Subject: Single storage bed

Hello,

We sell furniture to people in small flats and need a single storage bed, about 5,000 a year. It should sit at the cheap end of our range, so cost counts at every step.

Customers bring their own mattress, 900 x 2000 x 180 mm, and slatted base, 890 x 1980 mm and 58 mm high. Both must lie in the bed without slipping off. Our alcoves allow 1050 x 2300 mm of floor, and the frame may be 550 mm high at most.

Under the mattress we want room for eight storage boxes, each 400 mm wide, 330 mm deep and 180 mm high. Four go behind closed fronts on one long side; the other side can stay open. The walkway is narrow: an open front may reach no more than 300 mm beyond the bed, and nothing may stick out to catch a shin when shut. Fronts must stay shut by themselves and need no more than 15 N of hand force to open or close. The mattress must still air from below, through openings of at least 5 % of its area.

People of up to 110 kg will lie on it and sit down anywhere on its edge. We want 1.5 times that before anything gives way. Allow 60 kg of stored goods in all. The bed stands in heated bedrooms, on hard floors that are wiped wet.

It ships flat, and two people put it together at home with a screwdriver. No single board may weigh more than 15 kg. We don't want to see any screws or holes in the outer faces.

Our maker is a panel furniture shop. It takes sheets of up to 2440 x 1220 mm and does no metalwork or moulding of its own.

Kind regards

## Design

**What the bed has to carry**

The hard load is not the sleeper but the sitter: 110 kg, about 1100 N, at any one place on the edge, with 1.5 times that in reserve. The 60 kg of stored goods is a lighter load on the lowest boards. Hands set the third limit, 15 N at a front.

**Boxes under the edge, not a beam between the ends**

The obvious bed has two rails hung between two end panels. A rail of 18 mm board, cut 168 mm deep, would then span 2014 mm. With 1100 N at its middle and E = 1600 MPa it sags 1100 x 2014³ / (48 x 1600 x 7.11 million) = 16 mm. That is too much to sit on.

The storage has to have walls anyway, so they carry the edge. Weight goes from the rail or slatted base into a ledge, from there into a strip that stands on the storage top, then through uprights to the floor. The longest gap between supports falls to 495 mm. Even if the rail took all the bending there, it would see 1100 x 495 / 4 / 84,700 = 1.6 MPa, against about 11 MPa for the board.

One storage box for the whole length would need a top of about 22 kg (2.014 x 0.898 x 0.018 m at 680 kg/m³). Two modules of 1007 mm halve that to 11 kg. Each has a side, two dividers and a lengthwise partition, which make four rooms.

**Fronts that open within 300 mm**

A drawer that gives up a box 330 mm deep has to come out at least 330 mm, and needs runners. A side-hinged door 500 mm wide swings out 500 mm. A flap hinged at its lower edge and 288 mm high reaches only 270 mm beyond the bed.

Two flaps a metre long would save hinges, but each weighs 3.5 kg, and lifting one from level takes half its weight, 17 N. Four flaps of 500 mm weigh 1.8 kg each and take about 9 N.

Bought 35 mm cup hinges with a closing spring hold the flaps shut, so there is no catch. Two hinges of 0.8 Nm over about 0.28 m ask for 6 N at the top edge. Past roughly 20 degrees the weight should win, provided the springs' pull has nearly halved by then, and the hand lowers the flap. At 93 degrees its top edge meets the floor, 2 degrees before the hinges reach their own end, so it needs no stay to stop it there. The linkage carries the flap outward as it turns. Its lower edge is 12 mm above the floor when shut and about 8 mm at the least in the swing.

**A place for fingers instead of a handle**

A handle would stand out, and a push latch is one more thing to buy and adjust. Instead the flap ends 25 mm above the storage top and 30 mm below the rail. The strip stands 40 mm back from the rail's face, which leaves a pocket about 20 mm wide behind the flap's edge. Putting the ledge straight on the storage top would save 60 mm of height, but there would be no pocket.

**Heights from the floor up**

The bottom's upper face is at 23 mm: 8 mm of glide and 15 mm of board. The rooms are 234 mm high and the top ends at 275. The 60 mm strip and 30 mm ledge bring the slatted base to 365, and the mattress starts at 423. The rail runs from 330 to 500 mm, so it hides the base and holds 77 mm of the mattress. The opening is 904 x 2014 mm.

**Board, batten and band**

All panels are particleboard P2, bought ready faced in oak decor. It is cheap, needs no coating, and suits a shop that saws, bands and bores. Most of it is 18 mm; bottoms and partitions are 15 mm. With all 60 kg on half of one bottom, that board sags 5 x 600 x 495³ / (384 x 1600 x 252,600) = 2.3 mm when new, of the 8 mm to the floor.

The shop cuts each core smaller by the 1 mm ABS band on its visible edges. Flaps are banded all round, and the end panels also along their feet, against wet floors. Holes are drilled square to faces and edges on boring machines. Patterns are symmetric where possible, so one rail, top or bottom serves both places.

The ledge is a planed spruce batten, 46 x 30 mm, cross-cut and drilled in a jig. The jig takes it by the two faces that meet rail and strip, so variation in the batten's size doesn't move the joint.

**Joints that don't show**

End panels take eight cam bolts each, in blind holes that leave 5 mm of board. The cams sit in the inner faces of rails and in the tops and bottoms. Fluted dowels, 8 x 30 mm, locate the boards and take shear. Chipboard screws go in only from hidden faces or from inside the rooms. Hinges, cams, bolts, dowels, screws and floor glides are all bought.

**Air for the mattress**

Each top has eight slots of 320 x 20 mm. Sixteen slots give 0.10 m², or 5.6 % of the mattress. They keep clear of the uprights.

**Putting it together**

1. Fit dowels, glides and hinge plates to a bottom, and stand partition and uprights on it.
2. Screw the strips to the top from below, and the top to the uprights. Tip the module and screw the bottom on.
3. Build the second module, push the two together on the strips' dowels and screw them to each other.
4. Dowel and screw the ledges to the rails. Fit bolts, dowels and glides to the end panels.
5. Join one end panel and lock its cams. Lay each rail on the strips by its ledge, slide it home and lock it. Add the other end panel and lock the remaining cams.
6. Screw the ledges down to the strips, hang and adjust the flaps, then lay in base and mattress.

**Check against the brief**

- **Floor space and height:** met, 940 x 2050 mm of 1050 x 2300, and 500 mm of 550.
- **Mattress and base:** met. The mattress has 4 mm of play across and 14 mm along. The base keeps at least 32 mm on a ledge when pushed fully to the other side.
- **Eight boxes:** met. The narrowest room is 476 mm wide. Behind the hinges it is 378 mm deep, and a box passes over them with 209 mm of height.
- **Reach of an open front:** met, 270 mm of 300. Shut, the flaps lie inside the rail's face.
- **Hand force:** to be tested with the stay that each flap still needs. Without one it takes, by sum, about 6 N to open and 9 N to lift. The hinge springs keep the fronts shut.
- **Air:** missed with the flaps shut. Half of the slots open into the closed rooms, so only 2.8 % of the 5.6 % leads to open air. The partitions need openings too, or the tops more slots over the open shelves.
- **Sitter of 110 kg with 1.5 in reserve:** bending is met, with 1.6 MPa in a rail. A sitter on an end panel, midway between glides 800 mm apart, causes 1100 x 800 / 4 / 729,000 = 0.3 MPa there. The fixings are to be tested; I estimate up to 330 N on a ledge screw and 450 N on a ledge dowel. That leaves out tipping: the sitter bears down 31 mm outside the strip, and the four screws that tie a ledge to it have 9 mm of lever. Alone they would have to hold 1100 x 31 / 9 = 3800 N, too much in a board's edge. How much the rail's ends take has to be worked out, and brackets from ledge to storage top added for the rest.
- **Stored goods:** strength is met; all 60 kg on half of one bottom causes 600 x 495 / 8 / 33,700 = 1.1 MPa of 11. Left there for years, the sag of 2.3 mm may treble by creep and near the floor; to be tested.
- **Heaviest board:** met, about 11 kg of 15.
- **Flat pack, screwdriver and sheet size:** met; the longest board is 2014 mm of 2440.
- **Clean outer faces:** met. Inside the open shelves, spare hinge pilots, cams and some screw heads do show.
- **Wet floor:** the low visible edges are banded; to be tested.
- **Price:** not costed; boards, bought parts and shop time must be priced before release.

Still open: an open flap is not a step, since I estimate that about 500 N at its middle starts to bend the hinge links, and a user can tread there with 1100 N. It needs stronger hinges, or the buyer's answer on whether a warning will do.

Weak spots I accept: a deep carpet may brush the flaps. The finger gap of 30 mm is modest. The last fixing between ledge and rail is 287 mm from the rail's end, so that the end can move a little to find its dowels.

One I don't accept: nothing holds or slows a flap on its way down, and 1.8 kg can land edge first on bare toes or a child's fingers. A safe way down is missed. Before release each flap needs a bought stay that brakes its fall, tested to keep the hand force within 15 N. Friction enough to hold a flap level would add 9 N to the 9 N of the lift, 18 N in all, so the stay has to brake downwards only. Still to be worked out are its make and its pivots, on the flap and on an upright or end panel: they must follow the flap as the hinges carry it outward, and leave a box its way out. The model doesn't have these stays yet.

design.py (build123d, millimetres) builds the pieces and their assembly, and ends with product, the parts list, where each made piece names the folder of its shop programs. Its other words: bodies: what moves as one, the first standing still; joins: how the copies of a body hold; joints: a tree, each at 0 in the pose drawn; stops: copies that meet at the end of a range; loops: pins that close a linkage; order: each copy with the way it comes from, and how far; show: about six seconds of the product at work; prop: only held or worked on; carries: the load of its use; yearly: how many are made in a year; spec: the ratings, loads, sizes and flows of such a product.

FILE: design.py
"""Single storage bed: two modules in a frame of faced board, with four drop-down flaps on one side."""
from cmath import phase, rect
from math import acos, degrees, radians

from build123d import *


FACED_BOARD = "particleboard EN 312 P2, melamine-faced in oak decor on both sides"
WIDTH, LENGTH, HEIGHT = 940, 2050, 500
BOARD, BAND = 18, 1  # a board is cut smaller by the band on each edge that shows
THIN = 15  # bottoms and partitions
GLIDE_H = 5  # under the end panels
INSIDE_W, INSIDE_L = WIDTH - 2 * BOARD, LENGTH - 2 * BOARD
END_H = HEIGHT - GLIDE_H - 2 * BAND
END_Z = (HEIGHT + GLIDE_H) / 2
RAIL_H = 170
RAIL_Z = HEIGHT - RAIL_H / 2

# Modules. Their far side is open shelving
MODULE_W, MODULE_L = 900, INSIDE_L / 2
CORE_W = MODULE_W - 2 * BAND
FLOOR_Z, TOP_Z = 23, 275  # upper faces of bottom and top
ROOM_H = TOP_Z - BOARD - FLOOR_Z
ROOM_Z = FLOOR_Z + ROOM_H / 2
PLAY = 1  # at the partition's ends and faces
PARTITION_L = MODULE_L - BOARD - 2 * PLAY
DIVIDER_L = (CORE_W - THIN) / 2 - PLAY
VENT_L, VENT_W = 320, 20  # slots in the tops that air the mattress from below
RECESS = 40  # depth of the finger channel
STRIP_H = 60  # up to the ledge
LEDGE_W, LEDGE_H, LEDGE_L = 46, 30, 2000  # lies on the strips, and carries rail and slatted base
STRIP_X = WIDTH / 2 - RECESS - BOARD / 2
STRIP_Z = TOP_Z + STRIP_H / 2
BASE_Z = TOP_Z + STRIP_H + LEDGE_H
LEDGE_Z = BASE_Z - LEDGE_H / 2

# Fittings
DOWEL_D, DOWEL_L = 8, 30  # a push fit that only locates and takes shear; its flutes are drawn plain
EDGE_DEPTH, FACE_DEPTH = 20, 11  # a dowel reaches the floor of its edge hole, and is shut in by the face hole
CAM_D, CAM_DEPTH, CAM_SET, CAM_AXIS = 15, 12, 34, 7.5  # 15 mm cam connector, drilling distance 34
BOLT_PILOT, BOLT_DEPTH, BOLT_THREAD, BOLT_GRIP, BOLT_HOLE = 5, 13, 6.3, 11, 8
SCREW_D, CLEAR_D, PILOT_D = 4, 4.5, 2.8  # countersunk chipboard screws
PILOT_IN_EDGE, PILOT_IN_FACE = 32, 14.5
SMALL_D, SMALL_CLEAR, SMALL_PILOT, PILOT_IN_BOTTOM = 3.5, 4, 2.5, 12  # the screws of hinges and glides
GLIDE_D, END_GLIDE_SEAT, MODULE_GLIDE_SEAT = 17, 3, 4.5  # seat: where the sunk screw's head ends

# Boring pattern: heights above the floor, or distances to each side of a board's middle
RAIL_CAM_Z, RAIL_DOWEL_Z = (396, 460), (364, 428)
SHELF_CAM_AT, SHELF_DOWEL_AT = (352,), (128, 384)
UPRIGHT_DOWEL_AT, UPRIGHT_SCREW_AT = (64, 416), (112, 368)
PARTITION_DOWEL_AT = (320,)
STRIP_DOWEL_AT, STRIP_SCREW_AT, TIE_SCREW_AT = (448,), (256,), (320,)
LEDGE_SCREW_AT, LEDGE_DOWEL_AT = (80, 400, 720), (240, 560)  # the rail's ends stay free to find their dowels
VENT_X_AT, VENT_Y_AT = (256,), (128, 272)
LINK_X, LINK_Y = 320, 64
END_GLIDE_AT, MODULE_GLIDE_AT = (400,), (0, 392)

# Flaps
FLAP_W, FLAP_H, FLAP_PITCH = 500, 288, MODULE_L / 2
FLAP_GAP, OVERLAY = 1, 11  # at the bottom's front edge
SHUT, AJAR, OPEN = -0.2, 21, 93  # shut, the flap leans on the top's front edge; open, its own top edge lies on the floor
FLAP_ANGLES = (OPEN, AJAR, AJAR, SHUT)
HINGE_PITCH = 335

# Cranked cup hinge, whose spring lies inside the arm: 35 cup with screws at 48/6, plate on the 32/37 pattern
HINGE_ANGLE, CLOSING_NM = 95, 0.8  # its own end of travel, and its spring's torque on the shut flap
CUP_D, CUP_DEPTH, CUP_SET = 35, 12, 22.5
CUP_SCREW_PITCH, CUP_SCREW_SET, FLANGE_T = 48, 6, 2.5
PLATE_SCREW_PITCH, PLATE_SCREW_SET, PLATE_T = 32, 37, 4.5
ARM_W, ARM_H, ARM_L, SHEET, CLAMP_X, CLAMP_DEPTH = 16, 18, 64, 1.2, 56, 10
OUTER_W, INNER_W, PIN_D, EYE_D, PIN_PLAY = 13, 10, 2, 4, 0.1
# Its pivots with the flap upright, inward and upward from the bottom's upper front edge
OUTER_ARM, OUTER_CUP = (-8, 22.5), (-6, 3)
INNER_ARM, INNER_KNEE, INNER_CUP = (3.5, 11.5), (-6, 12.5), (-2.5, -2)

# What the bed holds
MATTRESS_W, MATTRESS_L, MATTRESS_H = 900, 2000, 180
BASE_W, BASE_L, BEAM_W, BEAM_H = 890, 1980, 30, 50
SLAT_W, SLAT_T, SLAT_PITCH, SLATS = 38, 8, 70, 28

# Boards lie flat, with the face that is bored first at z = 0. A spot's z axis points out of its hole.
BELOW = (Align.CENTER, Align.CENTER, Align.MAX)
ABOVE = (Align.CENTER, Align.CENTER, Align.MIN)
UP, TURNED, DOWN, FRONT = Rot(0, 0, 0), Rot(0, 0, 180), Rot(180, 0, 0), Rot(90, 0, 0)
RIGHT, BACK, LEFT = (Rot(0, 0, turn) * FRONT for turn in (90, 180, 270))


def both(*sizes, about=0):
    return sorted({about + side * size for size in sizes for side in (-1, 1)})


def spots(xs, ys, z=0, facing=UP):
    return [Pos(x, y, z) * facing for x in xs for y in ys]


def on_edges(xs, width, z=-BOARD / 2):
    return spots(xs, [-width / 2], z, FRONT) + spots(xs, [width / 2], z, BACK)


def on_ends(length, ys, z=-BOARD / 2):
    return spots([-length / 2], ys, z, LEFT) + spots([length / 2], ys, z, RIGHT)


def end_joints(rail_zs, shelf_at):
    """Where rails, top and bottom meet an end panel, whose origin lies on the floor."""
    return spots(both(INSIDE_W / 2 + CAM_AXIS), rail_zs) + spots(both(*shelf_at), [FLOOR_Z - CAM_AXIS, TOP_Z - CAM_AXIS])


def upright_joints(at, z, facing):
    """Where side and dividers meet a top or bottom."""
    return spots([(BOARD - MODULE_L) / 2, 0], both(*at), z, facing)


def module_dowels(z, facing):
    return upright_joints(UPRIGHT_DOWEL_AT, z, facing) + spots(both(*PARTITION_DOWEL_AT, about=BOARD / 2), [0], z, facing)


END_BOLTS = end_joints(RAIL_CAM_Z, SHELF_CAM_AT)
END_DOWELS = end_joints(RAIL_DOWEL_Z, SHELF_DOWEL_AT) + spots(both(STRIP_X), [STRIP_Z])
END_GLIDES = spots(both(*END_GLIDE_AT), [GLIDE_H], -BOARD / 2, FRONT)
RAIL_CAM_Y = [z - RAIL_Z for z in RAIL_CAM_Z]
RAIL_CAMS = spots([CAM_SET - INSIDE_L / 2], RAIL_CAM_Y, 0, TURNED) + spots([INSIDE_L / 2 - CAM_SET], RAIL_CAM_Y)
LEDGE_DOWELS = spots(both(*LEDGE_DOWEL_AT), [LEDGE_Z - RAIL_Z])
LEDGE_SCREWS = spots(both(*LEDGE_SCREW_AT), [0])
TIE_SCREWS = spots(both(*both(*TIE_SCREW_AT, about=MODULE_L / 2)), [LEDGE_H / 2], INSIDE_W / 2 - STRIP_X - LEDGE_W, BACK)
STRIP_ENDS = on_ends(MODULE_L, [0])
VENTS = spots(both(*VENT_X_AT), both(*VENT_Y_AT))
SHELF_CAMS = spots([MODULE_L / 2 - CAM_SET], both(*SHELF_CAM_AT))
TOP_DOWELS = module_dowels(-BOARD, DOWN) + spots(both(*STRIP_DOWEL_AT), both(STRIP_X))
TOP_SCREWS = upright_joints(UPRIGHT_SCREW_AT, 0, UP)
STRIP_SCREWS = spots(both(*STRIP_SCREW_AT), both(STRIP_X), -BOARD, DOWN)
BOTTOM_DOWELS = module_dowels(0, UP)
BOTTOM_SCREWS = upright_joints(UPRIGHT_SCREW_AT, -THIN, DOWN)
MODULE_GLIDES = upright_joints(MODULE_GLIDE_AT, -THIN, DOWN)
LINK_SCREWS = spots([LINK_X], both(LINK_Y))
CUP_Y = CUP_SET - FLAP_H / 2
CUP_SCREW_X = both(*both(CUP_SCREW_PITCH / 2, about=HINGE_PITCH / 2))
PLATE_SCREWS = spots([PLATE_SCREW_SET], both(PLATE_SCREW_PITCH / 2), PLATE_T)


def make_end_panel():
    with BuildPart() as panel:
        with Locations((0, END_Z)):
            Box(WIDTH - 2 * BAND, END_H, BOARD, align=BELOW)
        with Locations(END_BOLTS):
            Hole(BOLT_PILOT / 2, BOLT_DEPTH)
        with Locations(END_DOWELS):
            Hole(DOWEL_D / 2, FACE_DEPTH)
        with Locations(END_GLIDES):
            Hole(SMALL_PILOT / 2, PILOT_IN_FACE)
    return panel.part


def make_side_rail():
    with BuildPart() as rail:
        Box(INSIDE_L, RAIL_H - 2 * BAND, BOARD, align=BELOW)
        with Locations(RAIL_CAMS):
            Hole(CAM_D / 2, CAM_DEPTH)
        with Locations(on_ends(INSIDE_L, RAIL_CAM_Y, -CAM_AXIS)):
            Hole(BOLT_HOLE / 2, CAM_SET)
        with Locations(on_ends(INSIDE_L, [z - RAIL_Z for z in RAIL_DOWEL_Z], -CAM_AXIS)):
            Hole(DOWEL_D / 2, EDGE_DEPTH)
        with Locations(spots(both(*LEDGE_SCREW_AT), [LEDGE_Z - RAIL_Z])):
            Hole(PILOT_D / 2, PILOT_IN_FACE)
        with Locations(LEDGE_DOWELS):
            Hole(DOWEL_D / 2, FACE_DEPTH)
    return rail.part


def make_ledge():
    """Its jig takes it by the faces that meet rail and strip; the other two are free, so it may vary and swell."""
    with BuildPart() as ledge:
        Box(LEDGE_L, LEDGE_H, LEDGE_W, align=BELOW)
        with Locations(LEDGE_SCREWS + TIE_SCREWS):
            CounterSinkHole(CLEAR_D / 2, SCREW_D, counter_sink_angle=90)
        with Locations(spots(both(*LEDGE_DOWEL_AT), [0], -LEDGE_W, DOWN)):
            Hole(DOWEL_D / 2, EDGE_DEPTH)
    return ledge.part


def shelf(thickness):
    """The blank of a top or bottom, bored to meet the end panel."""
    with BuildPart() as blank:
        Box(MODULE_L, CORE_W, thickness, align=BELOW)
        with Locations(SHELF_CAMS):
            Hole(CAM_D / 2, CAM_DEPTH)
        with Locations(spots([MODULE_L / 2], both(*SHELF_CAM_AT), -CAM_AXIS, RIGHT)):
            Hole(BOLT_HOLE / 2, CAM_SET)
        with Locations(spots([MODULE_L / 2], both(*SHELF_DOWEL_AT), -CAM_AXIS, RIGHT)):
            Hole(DOWEL_D / 2, EDGE_DEPTH)
    return blank.part


def make_top():
    with BuildPart() as top:
        add(shelf(BOARD))
        with Locations(TOP_DOWELS):
            Hole(DOWEL_D / 2, FACE_DEPTH)
        with Locations(TOP_SCREWS + STRIP_SCREWS):
            CounterSinkHole(CLEAR_D / 2, SCREW_D, counter_sink_angle=90)
        with BuildSketch(), Locations(VENTS):
            SlotOverall(VENT_L, VENT_W)
        extrude(amount=-BOARD, mode=Mode.SUBTRACT)
    return top.part


def make_bottom():
    """Bored for hinge plates along both edges, so that one panel serves both modules."""
    plate_x = both(*both(*both(PLATE_SCREW_PITCH / 2, about=HINGE_PITCH / 2), about=FLAP_PITCH / 2))
    with BuildPart() as bottom:
        add(shelf(THIN))
        with Locations(BOTTOM_DOWELS):
            Hole(DOWEL_D / 2, FACE_DEPTH)
        with Locations(BOTTOM_SCREWS):
            CounterSinkHole(CLEAR_D / 2, SCREW_D, counter_sink_angle=90)
        with Locations(spots(plate_x, both(MODULE_W / 2 - PLATE_SCREW_SET)) + MODULE_GLIDES):
            Hole(SMALL_PILOT / 2, PILOT_IN_BOTTOM)
    return bottom.part


def make_module_side():
    """Two stand back to back; each one's screws meet the other's pilot holes."""
    with BuildPart() as side:
        Box(CORE_W, ROOM_H, BOARD, align=BELOW)
        with Locations(on_edges(both(*UPRIGHT_DOWEL_AT), ROOM_H)):
            Hole(DOWEL_D / 2, EDGE_DEPTH)
        with Locations(on_edges(both(*UPRIGHT_SCREW_AT), ROOM_H)):
            Hole(PILOT_D / 2, PILOT_IN_EDGE)
        with Locations(LINK_SCREWS):
            CounterSinkHole(CLEAR_D / 2, SCREW_D, counter_sink_angle=90)
        with Locations(spots([-LINK_X], both(LINK_Y))):
            Hole(PILOT_D / 2)
    return side.part


def make_divider():
    """Its origin lies on the bed's centre line."""
    with BuildPart() as divider:
        with Locations(((CORE_W - DIVIDER_L) / 2, 0)):
            Box(DIVIDER_L, ROOM_H, BOARD, align=BELOW)
        with Locations(on_edges(UPRIGHT_DOWEL_AT, ROOM_H)):
            Hole(DOWEL_D / 2, EDGE_DEPTH)
        with Locations(on_edges(UPRIGHT_SCREW_AT, ROOM_H)):
            Hole(PILOT_D / 2, PILOT_IN_EDGE)
    return divider.part


def make_partition():
    with BuildPart() as partition:
        Box(PARTITION_L, ROOM_H, THIN, align=BELOW)
        with Locations(on_edges(both(*PARTITION_DOWEL_AT), ROOM_H, -THIN / 2)):
            Hole(DOWEL_D / 2, EDGE_DEPTH)
    return partition.part


def make_recess_strip():
    """Carries the ledge. One end is dowelled to the end panel, the other to the next module's strip."""
    with BuildPart() as strip:
        Box(MODULE_L, STRIP_H, BOARD, align=BELOW)
        with Locations(spots(both(*STRIP_DOWEL_AT), [-STRIP_H / 2], -BOARD / 2, FRONT)):
            Hole(DOWEL_D / 2, EDGE_DEPTH)
        with Locations(STRIP_ENDS):
            Hole(DOWEL_D / 2, EDGE_DEPTH)
        with Locations(spots(both(*STRIP_SCREW_AT), [-STRIP_H / 2], -BOARD / 2, FRONT)):
            Hole(PILOT_D / 2, PILOT_IN_EDGE)
        with Locations(spots(both(*TIE_SCREW_AT), [STRIP_H / 2], -BOARD / 2, BACK)):
            Hole(PILOT_D / 2, PILOT_IN_EDGE)
    return strip.part


def make_flap():
    with BuildPart() as flap:
        Box(FLAP_W - 2 * BAND, FLAP_H - 2 * BAND, BOARD, align=BELOW)
        with Locations(spots(both(HINGE_PITCH / 2), [CUP_Y])):
            Hole(CUP_D / 2, CUP_DEPTH)
        with Locations(spots(CUP_SCREW_X, [CUP_Y + CUP_SCREW_SET])):
            Hole(SMALL_PILOT / 2, PILOT_IN_FACE)
    return flap.part


def make_band(length, width=BOARD):
    # Drawn as the edge bander leaves it on its board: cut to length, trimmed flush and rounded
    with BuildPart() as band:
        Box(length, width, BAND, align=ABOVE)
        fillet(band.edges().filter_by(Axis.X).group_by(Axis.Z)[-1], 0.8 * BAND)
    return band.part


def make_end_foot_band():
    """Seals the end panel against a wet floor; the glides' pilot holes go through it."""
    with BuildPart() as band:
        add(make_band(WIDTH))
        with Locations(spots(both(*END_GLIDE_AT), [0], BAND)):
            Hole(SMALL_PILOT / 2)
    return band.part


def make_hinge_plate():
    with BuildPart() as plate:
        with BuildSketch(), Locations((PLATE_SCREW_SET, 0)):
            RectangleRounded(18, 48, 5)
        extrude(amount=PLATE_T)
        with Locations((ARM_L - 2, 0)):
            Box(42, OUTER_W, ARM_H - SHEET, align=(Align.MAX, Align.CENTER, Align.MIN))
        with Locations(PLATE_SCREWS):
            CounterSinkHole(SMALL_CLEAR / 2, SMALL_D, counter_sink_angle=90)
        with Locations((CLAMP_X, 0, ARM_H - SHEET)):
            Hole(2, CLAMP_DEPTH)  # M4
    return plate.part


def make_hinge_arm():
    nose_x, nose_z = OUTER_ARM
    crest = nose_z + 2.5
    with BuildPart() as arm:
        with BuildSketch(Plane.XZ) as flank:
            Polygon((nose_x - 2.5, crest), (nose_x - 2.5, nose_z - 1), (1, 9.5), (12, 5), (ARM_L, 5), (ARM_L, ARM_H),
                    (18, ARM_H), (10, crest), align=None)
            fillet(flank.vertices(), 2)
        extrude(amount=ARM_W / 2, both=True)
        with BuildSketch(Plane.XZ):
            Polygon((nose_x - 3, 0), (ARM_L, 0), (ARM_L, ARM_H - SHEET), (17, ARM_H - SHEET), (9, crest - SHEET),
                    (nose_x + 2.5, crest - SHEET), (nose_x + 2.5, crest), (nose_x - 3, crest), align=None)
        extrude(amount=ARM_W / 2 - SHEET, both=True, mode=Mode.SUBTRACT)
        with BuildSketch(Plane.XZ), Locations(OUTER_ARM, INNER_ARM):
            Circle(PIN_D / 2)
        extrude(amount=ARM_W / 2, both=True)
        with Locations([spot for x, z in (OUTER_ARM, INNER_ARM) for spot in on_edges([x], ARM_W, z)]):
            Cylinder(0.8 * PIN_D, 0.3, align=ABOVE)  # the pins' riveted heads
        with BuildSketch(Plane.XY.offset(ARM_H)), Locations((ARM_L, 0)):
            SlotCenterToCenter(2 * (ARM_L - CLAMP_X) + 4, CLEAR_D)  # slides under the clamp screw, and sets the flap's depth
        extrude(amount=-SHEET, mode=Mode.SUBTRACT)
        with Locations((26, 0, ARM_H)):
            Cylinder(3.5, 1, align=ABOVE)  # the screw that sets the overlay, drawn as its head alone
    return arm.part


def make_outer_link():
    """A channel round the inner link; its cheeks are relieved, and meet the cup's inner pin only past HINGE_ANGLE."""
    run = Vector(OUTER_CUP) - Vector(OUTER_ARM)
    along = Pos((Vector(OUTER_ARM) + Vector(OUTER_CUP)) / 2) * Rot(0, 0, degrees(phase(complex(run.X, run.Y))))
    with BuildPart() as link:
        with BuildSketch(Plane.XZ), Locations(along):
            SlotCenterToCenter(run.length, EYE_D)
            with Locations((0, EYE_D / 2)):
                SlotOverall(run.length - EYE_D, 0.5, mode=Mode.SUBTRACT)
        extrude(amount=OUTER_W / 2, both=True)
        with BuildSketch(Plane.XZ), Locations(along * Pos(0, 0.8)):
            Rectangle(run.length + EYE_D, EYE_D)
        extrude(amount=OUTER_W / 2 - SHEET, both=True, mode=Mode.SUBTRACT)
        with BuildSketch(Plane.XZ), Locations(OUTER_ARM, OUTER_CUP):
            Circle((PIN_D + PIN_PLAY) / 2)
        extrude(amount=OUTER_W / 2, both=True, mode=Mode.SUBTRACT)
    return link.part


def make_inner_link():
    with BuildPart() as link:
        with BuildSketch(Plane.XZ):
            for eye in (INNER_ARM, INNER_CUP):
                SlotCenterPoint((Vector(eye) + Vector(INNER_KNEE)) / 2, eye, 1.6)
            with Locations(INNER_ARM, INNER_CUP):
                Circle(EYE_D / 2)
                Circle((PIN_D + PIN_PLAY) / 2, mode=Mode.SUBTRACT)
        extrude(amount=INNER_W / 2, both=True)
    return link.part


def make_hinge_cup():
    face = Plane((-FLAP_GAP, 0, CUP_SET - OVERLAY), x_dir=(0, 1, 0), z_dir=(1, 0, 0))
    with BuildPart() as cup:
        with BuildSketch(face):
            Circle(CUP_D / 2 - 0.1)
        extrude(amount=0.5 - CUP_DEPTH)
        with BuildSketch(face), Locations((0, CUP_SCREW_SET + 1)):
            RectangleRounded(60, 22, 3)
        extrude(amount=FLANGE_T)
        with BuildSketch(face.offset(FLANGE_T)):
            Circle(CUP_D / 2 - 1)
            Rectangle(ARM_W + 1, CUP_D, mode=Mode.INTERSECT)
        extrude(amount=1.5 - CUP_DEPTH - FLANGE_T, mode=Mode.SUBTRACT)
        with Locations(face * Pos(0, -CUP_D / 2)):
            Box(INNER_W + 1, 6, 3, mode=Mode.SUBTRACT)  # the inner link swings through this notch
        with BuildSketch(Plane.XZ), Locations(OUTER_CUP, INNER_CUP):
            Circle(PIN_D / 2)
        extrude(amount=ARM_W / 2 + 1, both=True)
        with Locations(face), Locations(spots(both(CUP_SCREW_PITCH / 2), [CUP_SCREW_SET], FLANGE_T)):
            CounterSinkHole(SMALL_CLEAR / 2, SMALL_D, counter_sink_angle=90)
    return cup.part


def make_cam():
    """Drops over the bolt's head; half a turn brings the thick side of its eccentric wall behind the head."""
    with BuildPart() as cam:
        Cylinder(CAM_D / 2 - 0.1, CAM_DEPTH, align=BELOW)
        with Locations((-0.5, 0, -4)):
            Cylinder(5, CAM_DEPTH, align=BELOW, mode=Mode.SUBTRACT)
        with Locations((0, 3.5, -CAM_AXIS)):
            Box(CAM_D, CAM_D, 4, align=(Align.CENTER, Align.MAX, Align.CENTER), mode=Mode.SUBTRACT)
        with Locations((-CAM_D / 2, 0, -CAM_AXIS)):
            Box(CAM_D, 4, CAM_DEPTH, align=BELOW, mode=Mode.SUBTRACT)
        with PolarLocations(0, 2, angular_range=180):
            Box(7, 1.5, 2.5, align=BELOW, mode=Mode.SUBTRACT)
    return cam.part


def make_cam_bolt():
    with BuildPart() as bolt:
        Cylinder(BOLT_THREAD / 2, BOLT_GRIP, align=BELOW)
        Cylinder(BOLT_HOLE / 2 - 0.2, CAM_SET - 10, align=ABOVE)
        Cylinder(1.8, CAM_SET - 2, align=ABOVE)
        with Locations((0, 0, CAM_SET - 2)):
            Sphere(3.2)
        with Locations((0, 0, CAM_SET)), PolarLocations(0, 2, angular_range=180):
            Box(3.5, 0.8, 3, mode=Mode.SUBTRACT)
    return bolt.part


def make_dowel():
    with BuildPart() as dowel:
        with Locations((0, 0, EDGE_DEPTH - DOWEL_L)):
            Cylinder(DOWEL_D / 2, DOWEL_L, align=ABOVE)
        chamfer(dowel.edges().filter_by(GeomType.CIRCLE), 1)
    return dowel.part


def make_screw(d, length):
    with BuildPart() as screw:
        with BuildSketch(Plane.XZ):
            Polygon((0, 0), (0, -length), (0.15, -length), (d / 2, 1.2 * d - length), (d / 2, -d / 2), (d, 0), align=None)
        revolve(axis=Axis.Z)
        with PolarLocations(0, 2, angular_range=180):
            Box(d, 0.8, 1.2, align=BELOW, mode=Mode.SUBTRACT)
    return screw.part


def make_clamp_screw():
    with BuildPart() as screw:
        Cylinder(4, 3.1, align=ABOVE)
        fillet(screw.edges().sort_by(Axis.Z)[-1], 2)
        Cylinder(2, 8, align=BELOW)
        with Locations((0, 0, 3.1)), PolarLocations(0, 2, angular_range=180):
            Box(4, 0.8, 2, align=BELOW, mode=Mode.SUBTRACT)
    return screw.part

def make_glide(height, seat):
    with BuildPart() as glide:
        Cylinder(GLIDE_D / 2, height, align=ABOVE)
        fillet(glide.edges().sort_by(Axis.Z)[-1], 1)
        with Locations((0, 0, seat)):
            CounterSinkHole(SMALL_CLEAR / 2, SMALL_D, counter_sink_angle=90)
            Cylinder(SMALL_D, height, align=ABOVE, mode=Mode.SUBTRACT)
    return glide.part

def make_slatted_base():
    # Frame and bowed slats are drawn flat and as one
    with BuildPart() as base:
        with BuildSketch():
            Rectangle(BASE_W, BASE_L)
            Rectangle(BASE_W - 2 * BEAM_W, BASE_L - 2 * BEAM_W, mode=Mode.SUBTRACT)
        extrude(amount=BEAM_H)
        with BuildSketch(Plane.XY.offset(BEAM_H)), GridLocations(0, SLAT_PITCH, 1, SLATS):
            Rectangle(BASE_W, SLAT_W)
        extrude(amount=SLAT_T)
    return base.part


def make_mattress():
    # The foam core and its sewn cover are drawn as one
    with BuildPart() as mattress:
        with BuildSketch():
            RectangleRounded(MATTRESS_W, MATTRESS_L, 30)
        extrude(amount=MATTRESS_H)
        fillet(mattress.edges().filter_by(Plane.XY), 20)
    return mattress.part


def link_turns(angle):
    """The hinge's four-bar: how far the outer and the inner link have turned when the flap has turned by angle."""
    a, b, c, d = (complex(*pivot) for pivot in (OUTER_ARM, INNER_ARM, OUTER_CUP, INNER_CUP))
    span = (c - d) * rect(1, radians(angle))
    reach, outer, inner = a - span - b, abs(c - a), abs(d - b)
    pin = b + rect(inner, phase(reach) + acos((inner**2 + abs(reach) ** 2 - outer**2) / (2 * inner * abs(reach))))
    return degrees(phase((pin + span - a) / (c - a))), degrees(phase((pin - b) / (d - b)))


def swung(pivot, angle):
    x, z = pivot
    return Pos(x, 0, z) * Rot(0, -angle, 0) * Pos(-x, 0, -z)


def carried(angle):
    """Where the links carry cup and flap."""
    inner = link_turns(angle)[1]
    return swung(INNER_ARM, inner) * swung(INNER_CUP, angle - inner)


HALVES = (UP, TURNED)
MODULES = [half * Pos(0, MODULE_L / 2, 0) for half in HALVES]
FRONTS = [(Pos(-MODULE_W / 2, (n - 1.5) * FLAP_PITCH, FLOOR_Z), angle) for n, angle in enumerate(FLAP_ANGLES)]
HINGES = [(at * Pos(0, y, 0), angle) for at, angle in FRONTS for y in both(HINGE_PITCH / 2)]
places = {
    "End panel": [half * Pos(0, INSIDE_L / 2, 0) * FRONT for half in HALVES],
    "Side rail": [half * Pos(-INSIDE_W / 2, 0, RAIL_Z) * RIGHT for half in HALVES],
    "Ledge": [half * Pos(LEDGE_W - INSIDE_W / 2, 0, LEDGE_Z) * RIGHT for half in HALVES],
    "Top": [at * Pos(0, 0, TOP_Z) * Rot(0, 0, 90) for at in MODULES],
    "Bottom": [at * Pos(0, 0, FLOOR_Z) * Rot(0, 0, 90) for at in MODULES],
    "Module side": [half * Pos(0, BOARD, ROOM_Z) * BACK for half in HALVES],
    "Divider": [at * half * Pos(0, -BOARD / 2, ROOM_Z) * FRONT for at in MODULES for half in HALVES],
    "Partition": [at * Pos(THIN / 2, BOARD / 2, ROOM_Z) * RIGHT for at in MODULES],
    "Recess strip": [at * half * Pos(BOARD / 2 - STRIP_X, 0, STRIP_Z) * RIGHT for at in MODULES for half in HALVES],
    "Flap": [at * carried(angle) * Pos(-FLAP_GAP, 0, FLAP_H / 2 - OVERLAY) * RIGHT for at, angle in FRONTS],
    "Hinge plate": [at for at, _ in HINGES],
    "Hinge arm": [at for at, _ in HINGES],
    "Outer link": [at * swung(OUTER_ARM, link_turns(angle)[0]) for at, angle in HINGES],
    "Inner link": [at * swung(INNER_ARM, link_turns(angle)[1]) for at, angle in HINGES],
    "Hinge cup": [at * carried(angle) for at, angle in HINGES],
}
seats = {  # fitting: the pieces or single copies that it sits on, and its spots there
    "End top band": {"End panel": spots([0], [HEIGHT - BAND], -BOARD / 2, BACK)},
    "End foot band": {"End panel": spots([0], [GLIDE_H + BAND], -BOARD / 2, FRONT)},
    "End side band": {"End panel": on_ends(WIDTH - 2 * BAND, [END_Z])},
    "Rail band": {"Side rail": on_edges([0], RAIL_H - 2 * BAND)},
    "Top band": {"Top": on_edges([0], CORE_W)},
    "Bottom band": {"Bottom": on_edges([0], CORE_W, -THIN / 2)},
    "Upright band": {"Module side": on_ends(CORE_W, [0]), "Divider": on_ends(CORE_W, [0])[1:]},
    "Flap long band": {"Flap": on_edges([0], FLAP_H - 2 * BAND)},
    "Flap short band": {"Flap": on_ends(FLAP_W - 2 * BAND, [0])},
    "Dowel": {"End panel": END_DOWELS, "Side rail": LEDGE_DOWELS, "Top": TOP_DOWELS, "Bottom": BOTTOM_DOWELS,
              "Recess strip-3": STRIP_ENDS[:1], "Recess strip-4": STRIP_ENDS[1:]},
    "Cam bolt": {"End panel": END_BOLTS},
    "Cam": {"Side rail": RAIL_CAMS, "Top": SHELF_CAMS, "Bottom": SHELF_CAMS},
    "Module screw": {"Top": TOP_SCREWS, "Bottom": BOTTOM_SCREWS},
    "Strip screw": {"Top": STRIP_SCREWS},
    "Ledge screw": {"Ledge": LEDGE_SCREWS + TIE_SCREWS},
    "Link screw": {"Module side": LINK_SCREWS},
    "Hinge screw": {"Flap": spots(CUP_SCREW_X, [CUP_Y + CUP_SCREW_SET], FLANGE_T), "Hinge plate": PLATE_SCREWS},
    "Clamp screw": {"Hinge plate": spots([CLAMP_X], [0], ARM_H)},
    "End glide": {"End panel": END_GLIDES},
    "Module glide": {"Bottom": MODULE_GLIDES},
    "Glide screw": {"End glide": [Pos(0, 0, END_GLIDE_SEAT)], "Module glide": [Pos(0, 0, MODULE_GLIDE_SEAT)]},
}
hosts = {}
for fitting, seat in seats.items():
    fitted = [(f"{piece}-{n}", at * spot) for host in seat for piece in places for n, at in enumerate(places[piece], 1)
              if host in (piece, f"{piece}-{n}") for spot in seat[host]]
    hosts[fitting], places[fitting] = zip(*fitted)


def copies(name, piece):
    return [at * piece for at in places[name]]


if __name__ == "__main__":
    assembly = Compound(children=[
        *copies("End panel", make_end_panel()),  # End panel
        *copies("Side rail", make_side_rail()),  # Side rail
        *copies("Ledge", make_ledge()),  # Ledge
        *copies("Top", make_top()),  # Top
        *copies("Bottom", make_bottom()),  # Bottom
        *copies("Module side", make_module_side()),  # Module side
        *copies("Divider", make_divider()),  # Divider
        *copies("Partition", make_partition()),  # Partition
        *copies("Recess strip", make_recess_strip()),  # Recess strip
        *copies("Flap", make_flap()),  # Flap
        *copies("End top band", make_band(WIDTH)),  # End top band
        *copies("End foot band", make_end_foot_band()),  # End foot band
        *copies("End side band", make_band(END_H)),  # End side band
        *copies("Rail band", make_band(INSIDE_L)),  # Rail band
        *copies("Top band", make_band(MODULE_L)),  # Top band
        *copies("Bottom band", make_band(MODULE_L, THIN)),  # Bottom band
        *copies("Upright band", make_band(ROOM_H)),  # Upright band
        *copies("Flap long band", make_band(FLAP_W)),  # Flap long band
        *copies("Flap short band", make_band(FLAP_H - 2 * BAND)),  # Flap short band
        *copies("Hinge plate", make_hinge_plate()),  # Hinge plate
        *copies("Hinge arm", make_hinge_arm()),  # Hinge arm
        *copies("Outer link", make_outer_link()),  # Outer link
        *copies("Inner link", make_inner_link()),  # Inner link
        *copies("Hinge cup", make_hinge_cup()),  # Hinge cup
        *copies("Dowel", make_dowel()),  # Dowel
        *copies("Cam bolt", make_cam_bolt()),  # Cam bolt
        *copies("Cam", make_cam()),  # Cam
        *copies("Module screw", make_screw(SCREW_D, 45)),  # Module screw
        *copies("Strip screw", make_screw(SCREW_D, 45)),  # Strip screw
        *copies("Ledge screw", make_screw(SCREW_D, 60)),  # Ledge screw
        *copies("Link screw", make_screw(SCREW_D, 30)),  # Link screw
        *copies("Hinge screw", make_screw(SMALL_D, 16)),  # Hinge screw
        *copies("Clamp screw", make_clamp_screw()),  # Clamp screw
        *copies("End glide", make_glide(GLIDE_H, END_GLIDE_SEAT)),  # End glide
        *copies("Module glide", make_glide(FLOOR_Z - THIN, MODULE_GLIDE_SEAT)),  # Module glide
        *copies("Glide screw", make_screw(SMALL_D, 16)),  # Glide screw
        Pos(0, 0, BASE_Z) * make_slatted_base(),  # Slatted base-1
        Pos(0, 0, BASE_Z + BEAM_H + SLAT_T) * make_mattress(),  # Mattress-1
    ])


def names(piece, numbers):
    return [f"{piece}-{n}" for n in numbers]


def on(fitting, *hosted_by):
    """The copies of a fitting that sit on those copies or pieces, with their places."""
    return {f"{fitting}-{n}": at for n, (host, at) in enumerate(zip(hosts[fitting], places[fitting]), 1)
            if host in hosted_by or host.rpartition("-")[0] in hosted_by}


def way(at, sign=1):
    return tuple(round(sign * c, 6) for c in at.z_axis.direction)


def step(put, direction=(0, 0, 1), travel=100):
    return {"put": put, "from": direction, "travel": travel}


def fit(fitting, *hosted_by):
    """Each fitting goes in along its own axis, those that point alike in one step."""
    alike = {}
    for name, at in on(fitting, *hosted_by).items():
        alike.setdefault(way(at), []).append(name)
    return [step(put, direction, 50) for direction, put in alike.items()]


def glides(kind, board):
    return fit(kind, board) + fit("Glide screw", *on(kind, board))


def kit(board, steps=(), direction=(0, 0, 1), travel=300):
    """A board, banded at the factory, gets its fittings aside; then it goes in as one."""
    banded = [{"put": [board]}, *[each for band in BANDS for each in fit(band, board)]]
    return [{"group": board.lower(), "steps": [*banded, *steps]}, step([f"@{board.lower()}"], direction, travel)]


def module(n, hinges):
    top, bottom, plates = f"Top-{n}", f"Bottom-{n}", names("Hinge plate", hinges)
    in_uprights, under_strips = (dowels["put"] for dowels in fit("Dowel", top))
    return {"group": f"module {n}", "steps": [
        *kit(bottom, fit("Dowel", bottom) + glides("Module glide", bottom)),
        step(plates), *fit("Hinge screw", *plates), *fit("Clamp screw", *plates),
        step([f"Partition-{n}"]), *kit(f"Module side-{n}"), *kit(f"Divider-{2 * n - 1}"), *kit(f"Divider-{2 * n}"),
        step(in_uprights),
        *kit(top, [step(under_strips), step(names("Recess strip", (2 * n - 1, 2 * n))), *fit("Strip screw", top)]),
        *fit("Module screw", top), *fit("Module screw", bottom)]}


def rail(n):
    """Lying on the strips by its ledge, it slides onto the bolts and dowels of the first end panel, and is locked there."""
    board, ledge = f"Side rail-{n}", f"Ledge-{n}"
    to_rail, _ = fit("Ledge screw", ledge)
    return kit(board, [*fit("Dowel", board), step([ledge], to_rail["from"]), to_rail], (0, -1, 0), LENGTH) + lock(1, board)


def lock(side, *boards):
    """Their cams at one end of the bed drop over the bolts, and take half a turn."""
    return [{**step([cam], way(at), 20), "turn": {"at": tuple(at.position), "axis": way(at), "angle": 180}}
            for cam, at in on("Cam", *boards).items() if side * at.position.Y > 0]


def end(n):
    at, panel = places["End panel"][n - 1], f"End panel-{n}"
    return kit(panel, fit("Cam bolt", panel) + fit("Dowel", panel) + glides("End glide", panel), way(at, -1))


def flap(n):
    """Its arms slide onto the plates, under the heads of the clamp screws."""
    hinges = [step([f"{part}-{k}" for part in HINGE_PARTS], way(places["Flap"][n - 1])) for k in (2 * n - 1, 2 * n)]
    return kit(f"Flap-{n}", hinges + fit("Hinge screw", f"Flap-{n}"), (-1, 0, 0))


def pin(link, k, pivot):
    return {"at": tuple((places[link][k - 1] * Pos(pivot[0], 0, pivot[1])).position), "axis": (0, 1, 0)}


BANDS = [name for name in seats if name.endswith("band")]
HINGE_PARTS = ("Hinge arm", "Outer link", "Inner link", "Hinge cup")
HINGE = {"bought": f"self-closing cup hinge 35 mm, {HINGE_ANGLE} degrees, closing torque {CLOSING_NM} Nm, "
                   f"overlay {OVERLAY} at cup distance {CUP_SET - CUP_D / 2:g}", "material": "steel DC01", "finish": "nickel"}

# A flap is worked through its hinges' inner links, which turn 53 degrees while the flap turns 93.
bodies, joints, loops, stops, shut, down = {"frame": []}, [], [], [], {}, {}
for n, angle in enumerate(FLAP_ANGLES, 1):
    k, body, inner, outer = 2 * n, f"flap {n}", f"flap {n} inner links", f"flap {n} outer links"
    shut[inner], down[inner] = (link_turns(angle)[1] - link_turns(limit)[1] for limit in (SHUT, OPEN))
    bodies[body] = [f"Flap-{n}", *names("Hinge cup", (k - 1, k)), *[name for fitting in seats for name in on(fitting, f"Flap-{n}")]]
    bodies[inner], bodies[outer] = names("Inner link", (k - 1, k)), names("Outer link", (k - 1, k))
    # The hinges' springs draw a flap shut and keep it so; past AJAR its weight wins, and the hand lowers it to the floor
    joints += [{"name": inner, "type": "hinge", "on": "frame", "moves": inner, **pin("Inner link", k, INNER_ARM),
                "range": [shut[inner], down[inner]], "holds_by": "posed" if angle == AJAR else "hand"},
               {"name": outer, "type": "hinge", "on": "frame", "moves": outer, **pin("Outer link", k, OUTER_ARM)},
               {"name": f"{body} cup pins", "type": "hinge", "on": inner, "moves": body, **pin("Inner link", k, INNER_CUP)}]
    loops += [{"between": [outer, body], **pin("Outer link", k, OUTER_CUP)}]
    # Open, the floor stops the flap short of its hinges' own end
    stops += [{"joint": inner, "at": shut[inner], "between": [f"Flap-{n}", "Top band-3" if n < 3 else "Top band-2"]}]

product = {
    "name": "Single storage bed with drop-down flaps",
    "yearly": 5000,
    "pieces": {
        **{name: {"folder": name.lower().replace(" ", "_"), "material": "MDF", "stock": FACED_BOARD, "finish": "oak"}
           for name in ("End panel", "Side rail", "Top", "Bottom", "Module side", "Divider", "Partition", "Recess strip", "Flap")},
        "Ledge": {"folder": "ledge", "material": "spruce", "finish": "spruce"},
        **{name: {"bought": f"ABS edge band 1 mm, from the roll ({name.lower()})", "material": "ABS", "finish": "oak"} for name in BANDS},
        **{name: HINGE for name in HINGE_PARTS},
        "Hinge plate": {"bought": "cruciform hinge plate 32/37", "material": "zinc", "finish": "nickel",
                        "threads": [{"male": False, "d": 4, "pitch": 0.7, "from": [CLAMP_X, 0, ARM_H - SHEET],
                                     "to": [CLAMP_X, 0, ARM_H - SHEET - CLAMP_DEPTH]}]},
        "Dowel": {"bought": "fluted beech dowel 8 x 30", "material": "beech", "finish": "beech"},
        "Cam bolt": {"bought": "connecting bolt 34 for a 5 mm hole", "material": "cold-heading steel C10C", "finish": "zinc steel",
                     "threads": [{"male": True, "d": BOLT_THREAD, "pitch": -2.2, "from": [0, 0, 0], "to": [0, 0, -BOLT_GRIP]}]},
        "Cam": {"bought": "cam lock connector 15 x 12", "material": "zinc", "finish": "zinc"},
        "Module screw": {"bought": "WOOD 4x45"},
        "Strip screw": {"bought": "WOOD 4x45"},
        "Ledge screw": {"bought": "WOOD 4x60"},  # the longest in the bag; it ends 4 short of the rail's outer face
        "Link screw": {"bought": "WOOD 4x30"},  # ends 6 short of the next compartment
        "Hinge screw": {"bought": "WOOD 3.5x16"},
        "Glide screw": {"bought": "WOOD 3.5x16"},
        "Clamp screw": {"bought": "ISO7045 M4x8"},
        "End glide": {"bought": "screw-on floor glide 17 x 5", "material": "HDPE", "finish": "dark brown plastic"},
        "Module glide": {"bought": "screw-on floor glide 17 x 8", "material": "HDPE", "finish": "dark brown plastic"},
        "Slatted base": {"bought": "slatted base 900 x 2000", "material": "beech", "finish": "beech", "grams": 11000, "prop": True},
        "Mattress": {"bought": "mattress 900 x 2000 in its cover", "material": "foam", "finish": "white fabric", "grams": 14000, "prop": True},
    },
    "bodies": bodies,
    # Screws and cams hold the boards; the dowels and the dowelled partitions are shut in between them
    "joins": [*[[f"{band}-{n}", host, "glue"] for band in BANDS for n, host in enumerate(hosts[band], 1)],
              *[["Slatted base-1", bearer, "rests"] for bearer in names("Ledge", (1, 2))],
              ["Mattress-1", "Slatted base-1", "rests"]],
    "joints": joints,
    "loops": loops,
    "stops": stops,
    "order": [
        module(1, (5, 6, 7, 8)), {"put": ["@module 1"]}, step(list(on("Dowel", "Recess strip")), (0, -1, 0)),
        module(2, (1, 2, 3, 4)), step(["@module 2"], (0, -1, 0)), *fit("Link screw", "Module side"),
        *end(1), *lock(1, "Top", "Bottom"), *rail(1), *rail(2), *end(2), *lock(-1, "Top", "Bottom", "Side rail"),
        *[ties for ties in fit("Ledge screw", "Ledge") if ties["from"] == (0, 0, 1)], *flap(1), *flap(2), *flap(3), *flap(4),
        step(["Slatted base-1"], travel=200), step(["Mattress-1"], travel=200),
    ],
    "show": [{"move": shut, "seconds": 2}, {"move": down, "seconds": 2}, {"move": dict.fromkeys(shut, 0), "seconds": 2}],
    "carries": [{"on": ["Slatted base-1"], "newtons": 1100}, {"on": ["Bottom-1", "Bottom-2"], "newtons": 600}],
    "spec": {"loads": [  # a user of 110 kg who sits on a rail
        {"on": "Side rail-1", "newtons": 1100, "way": [0, 0, -1], "at": [(BOARD - WIDTH) / 2, MODULE_L / 2, HEIGHT - BAND]}]},
}
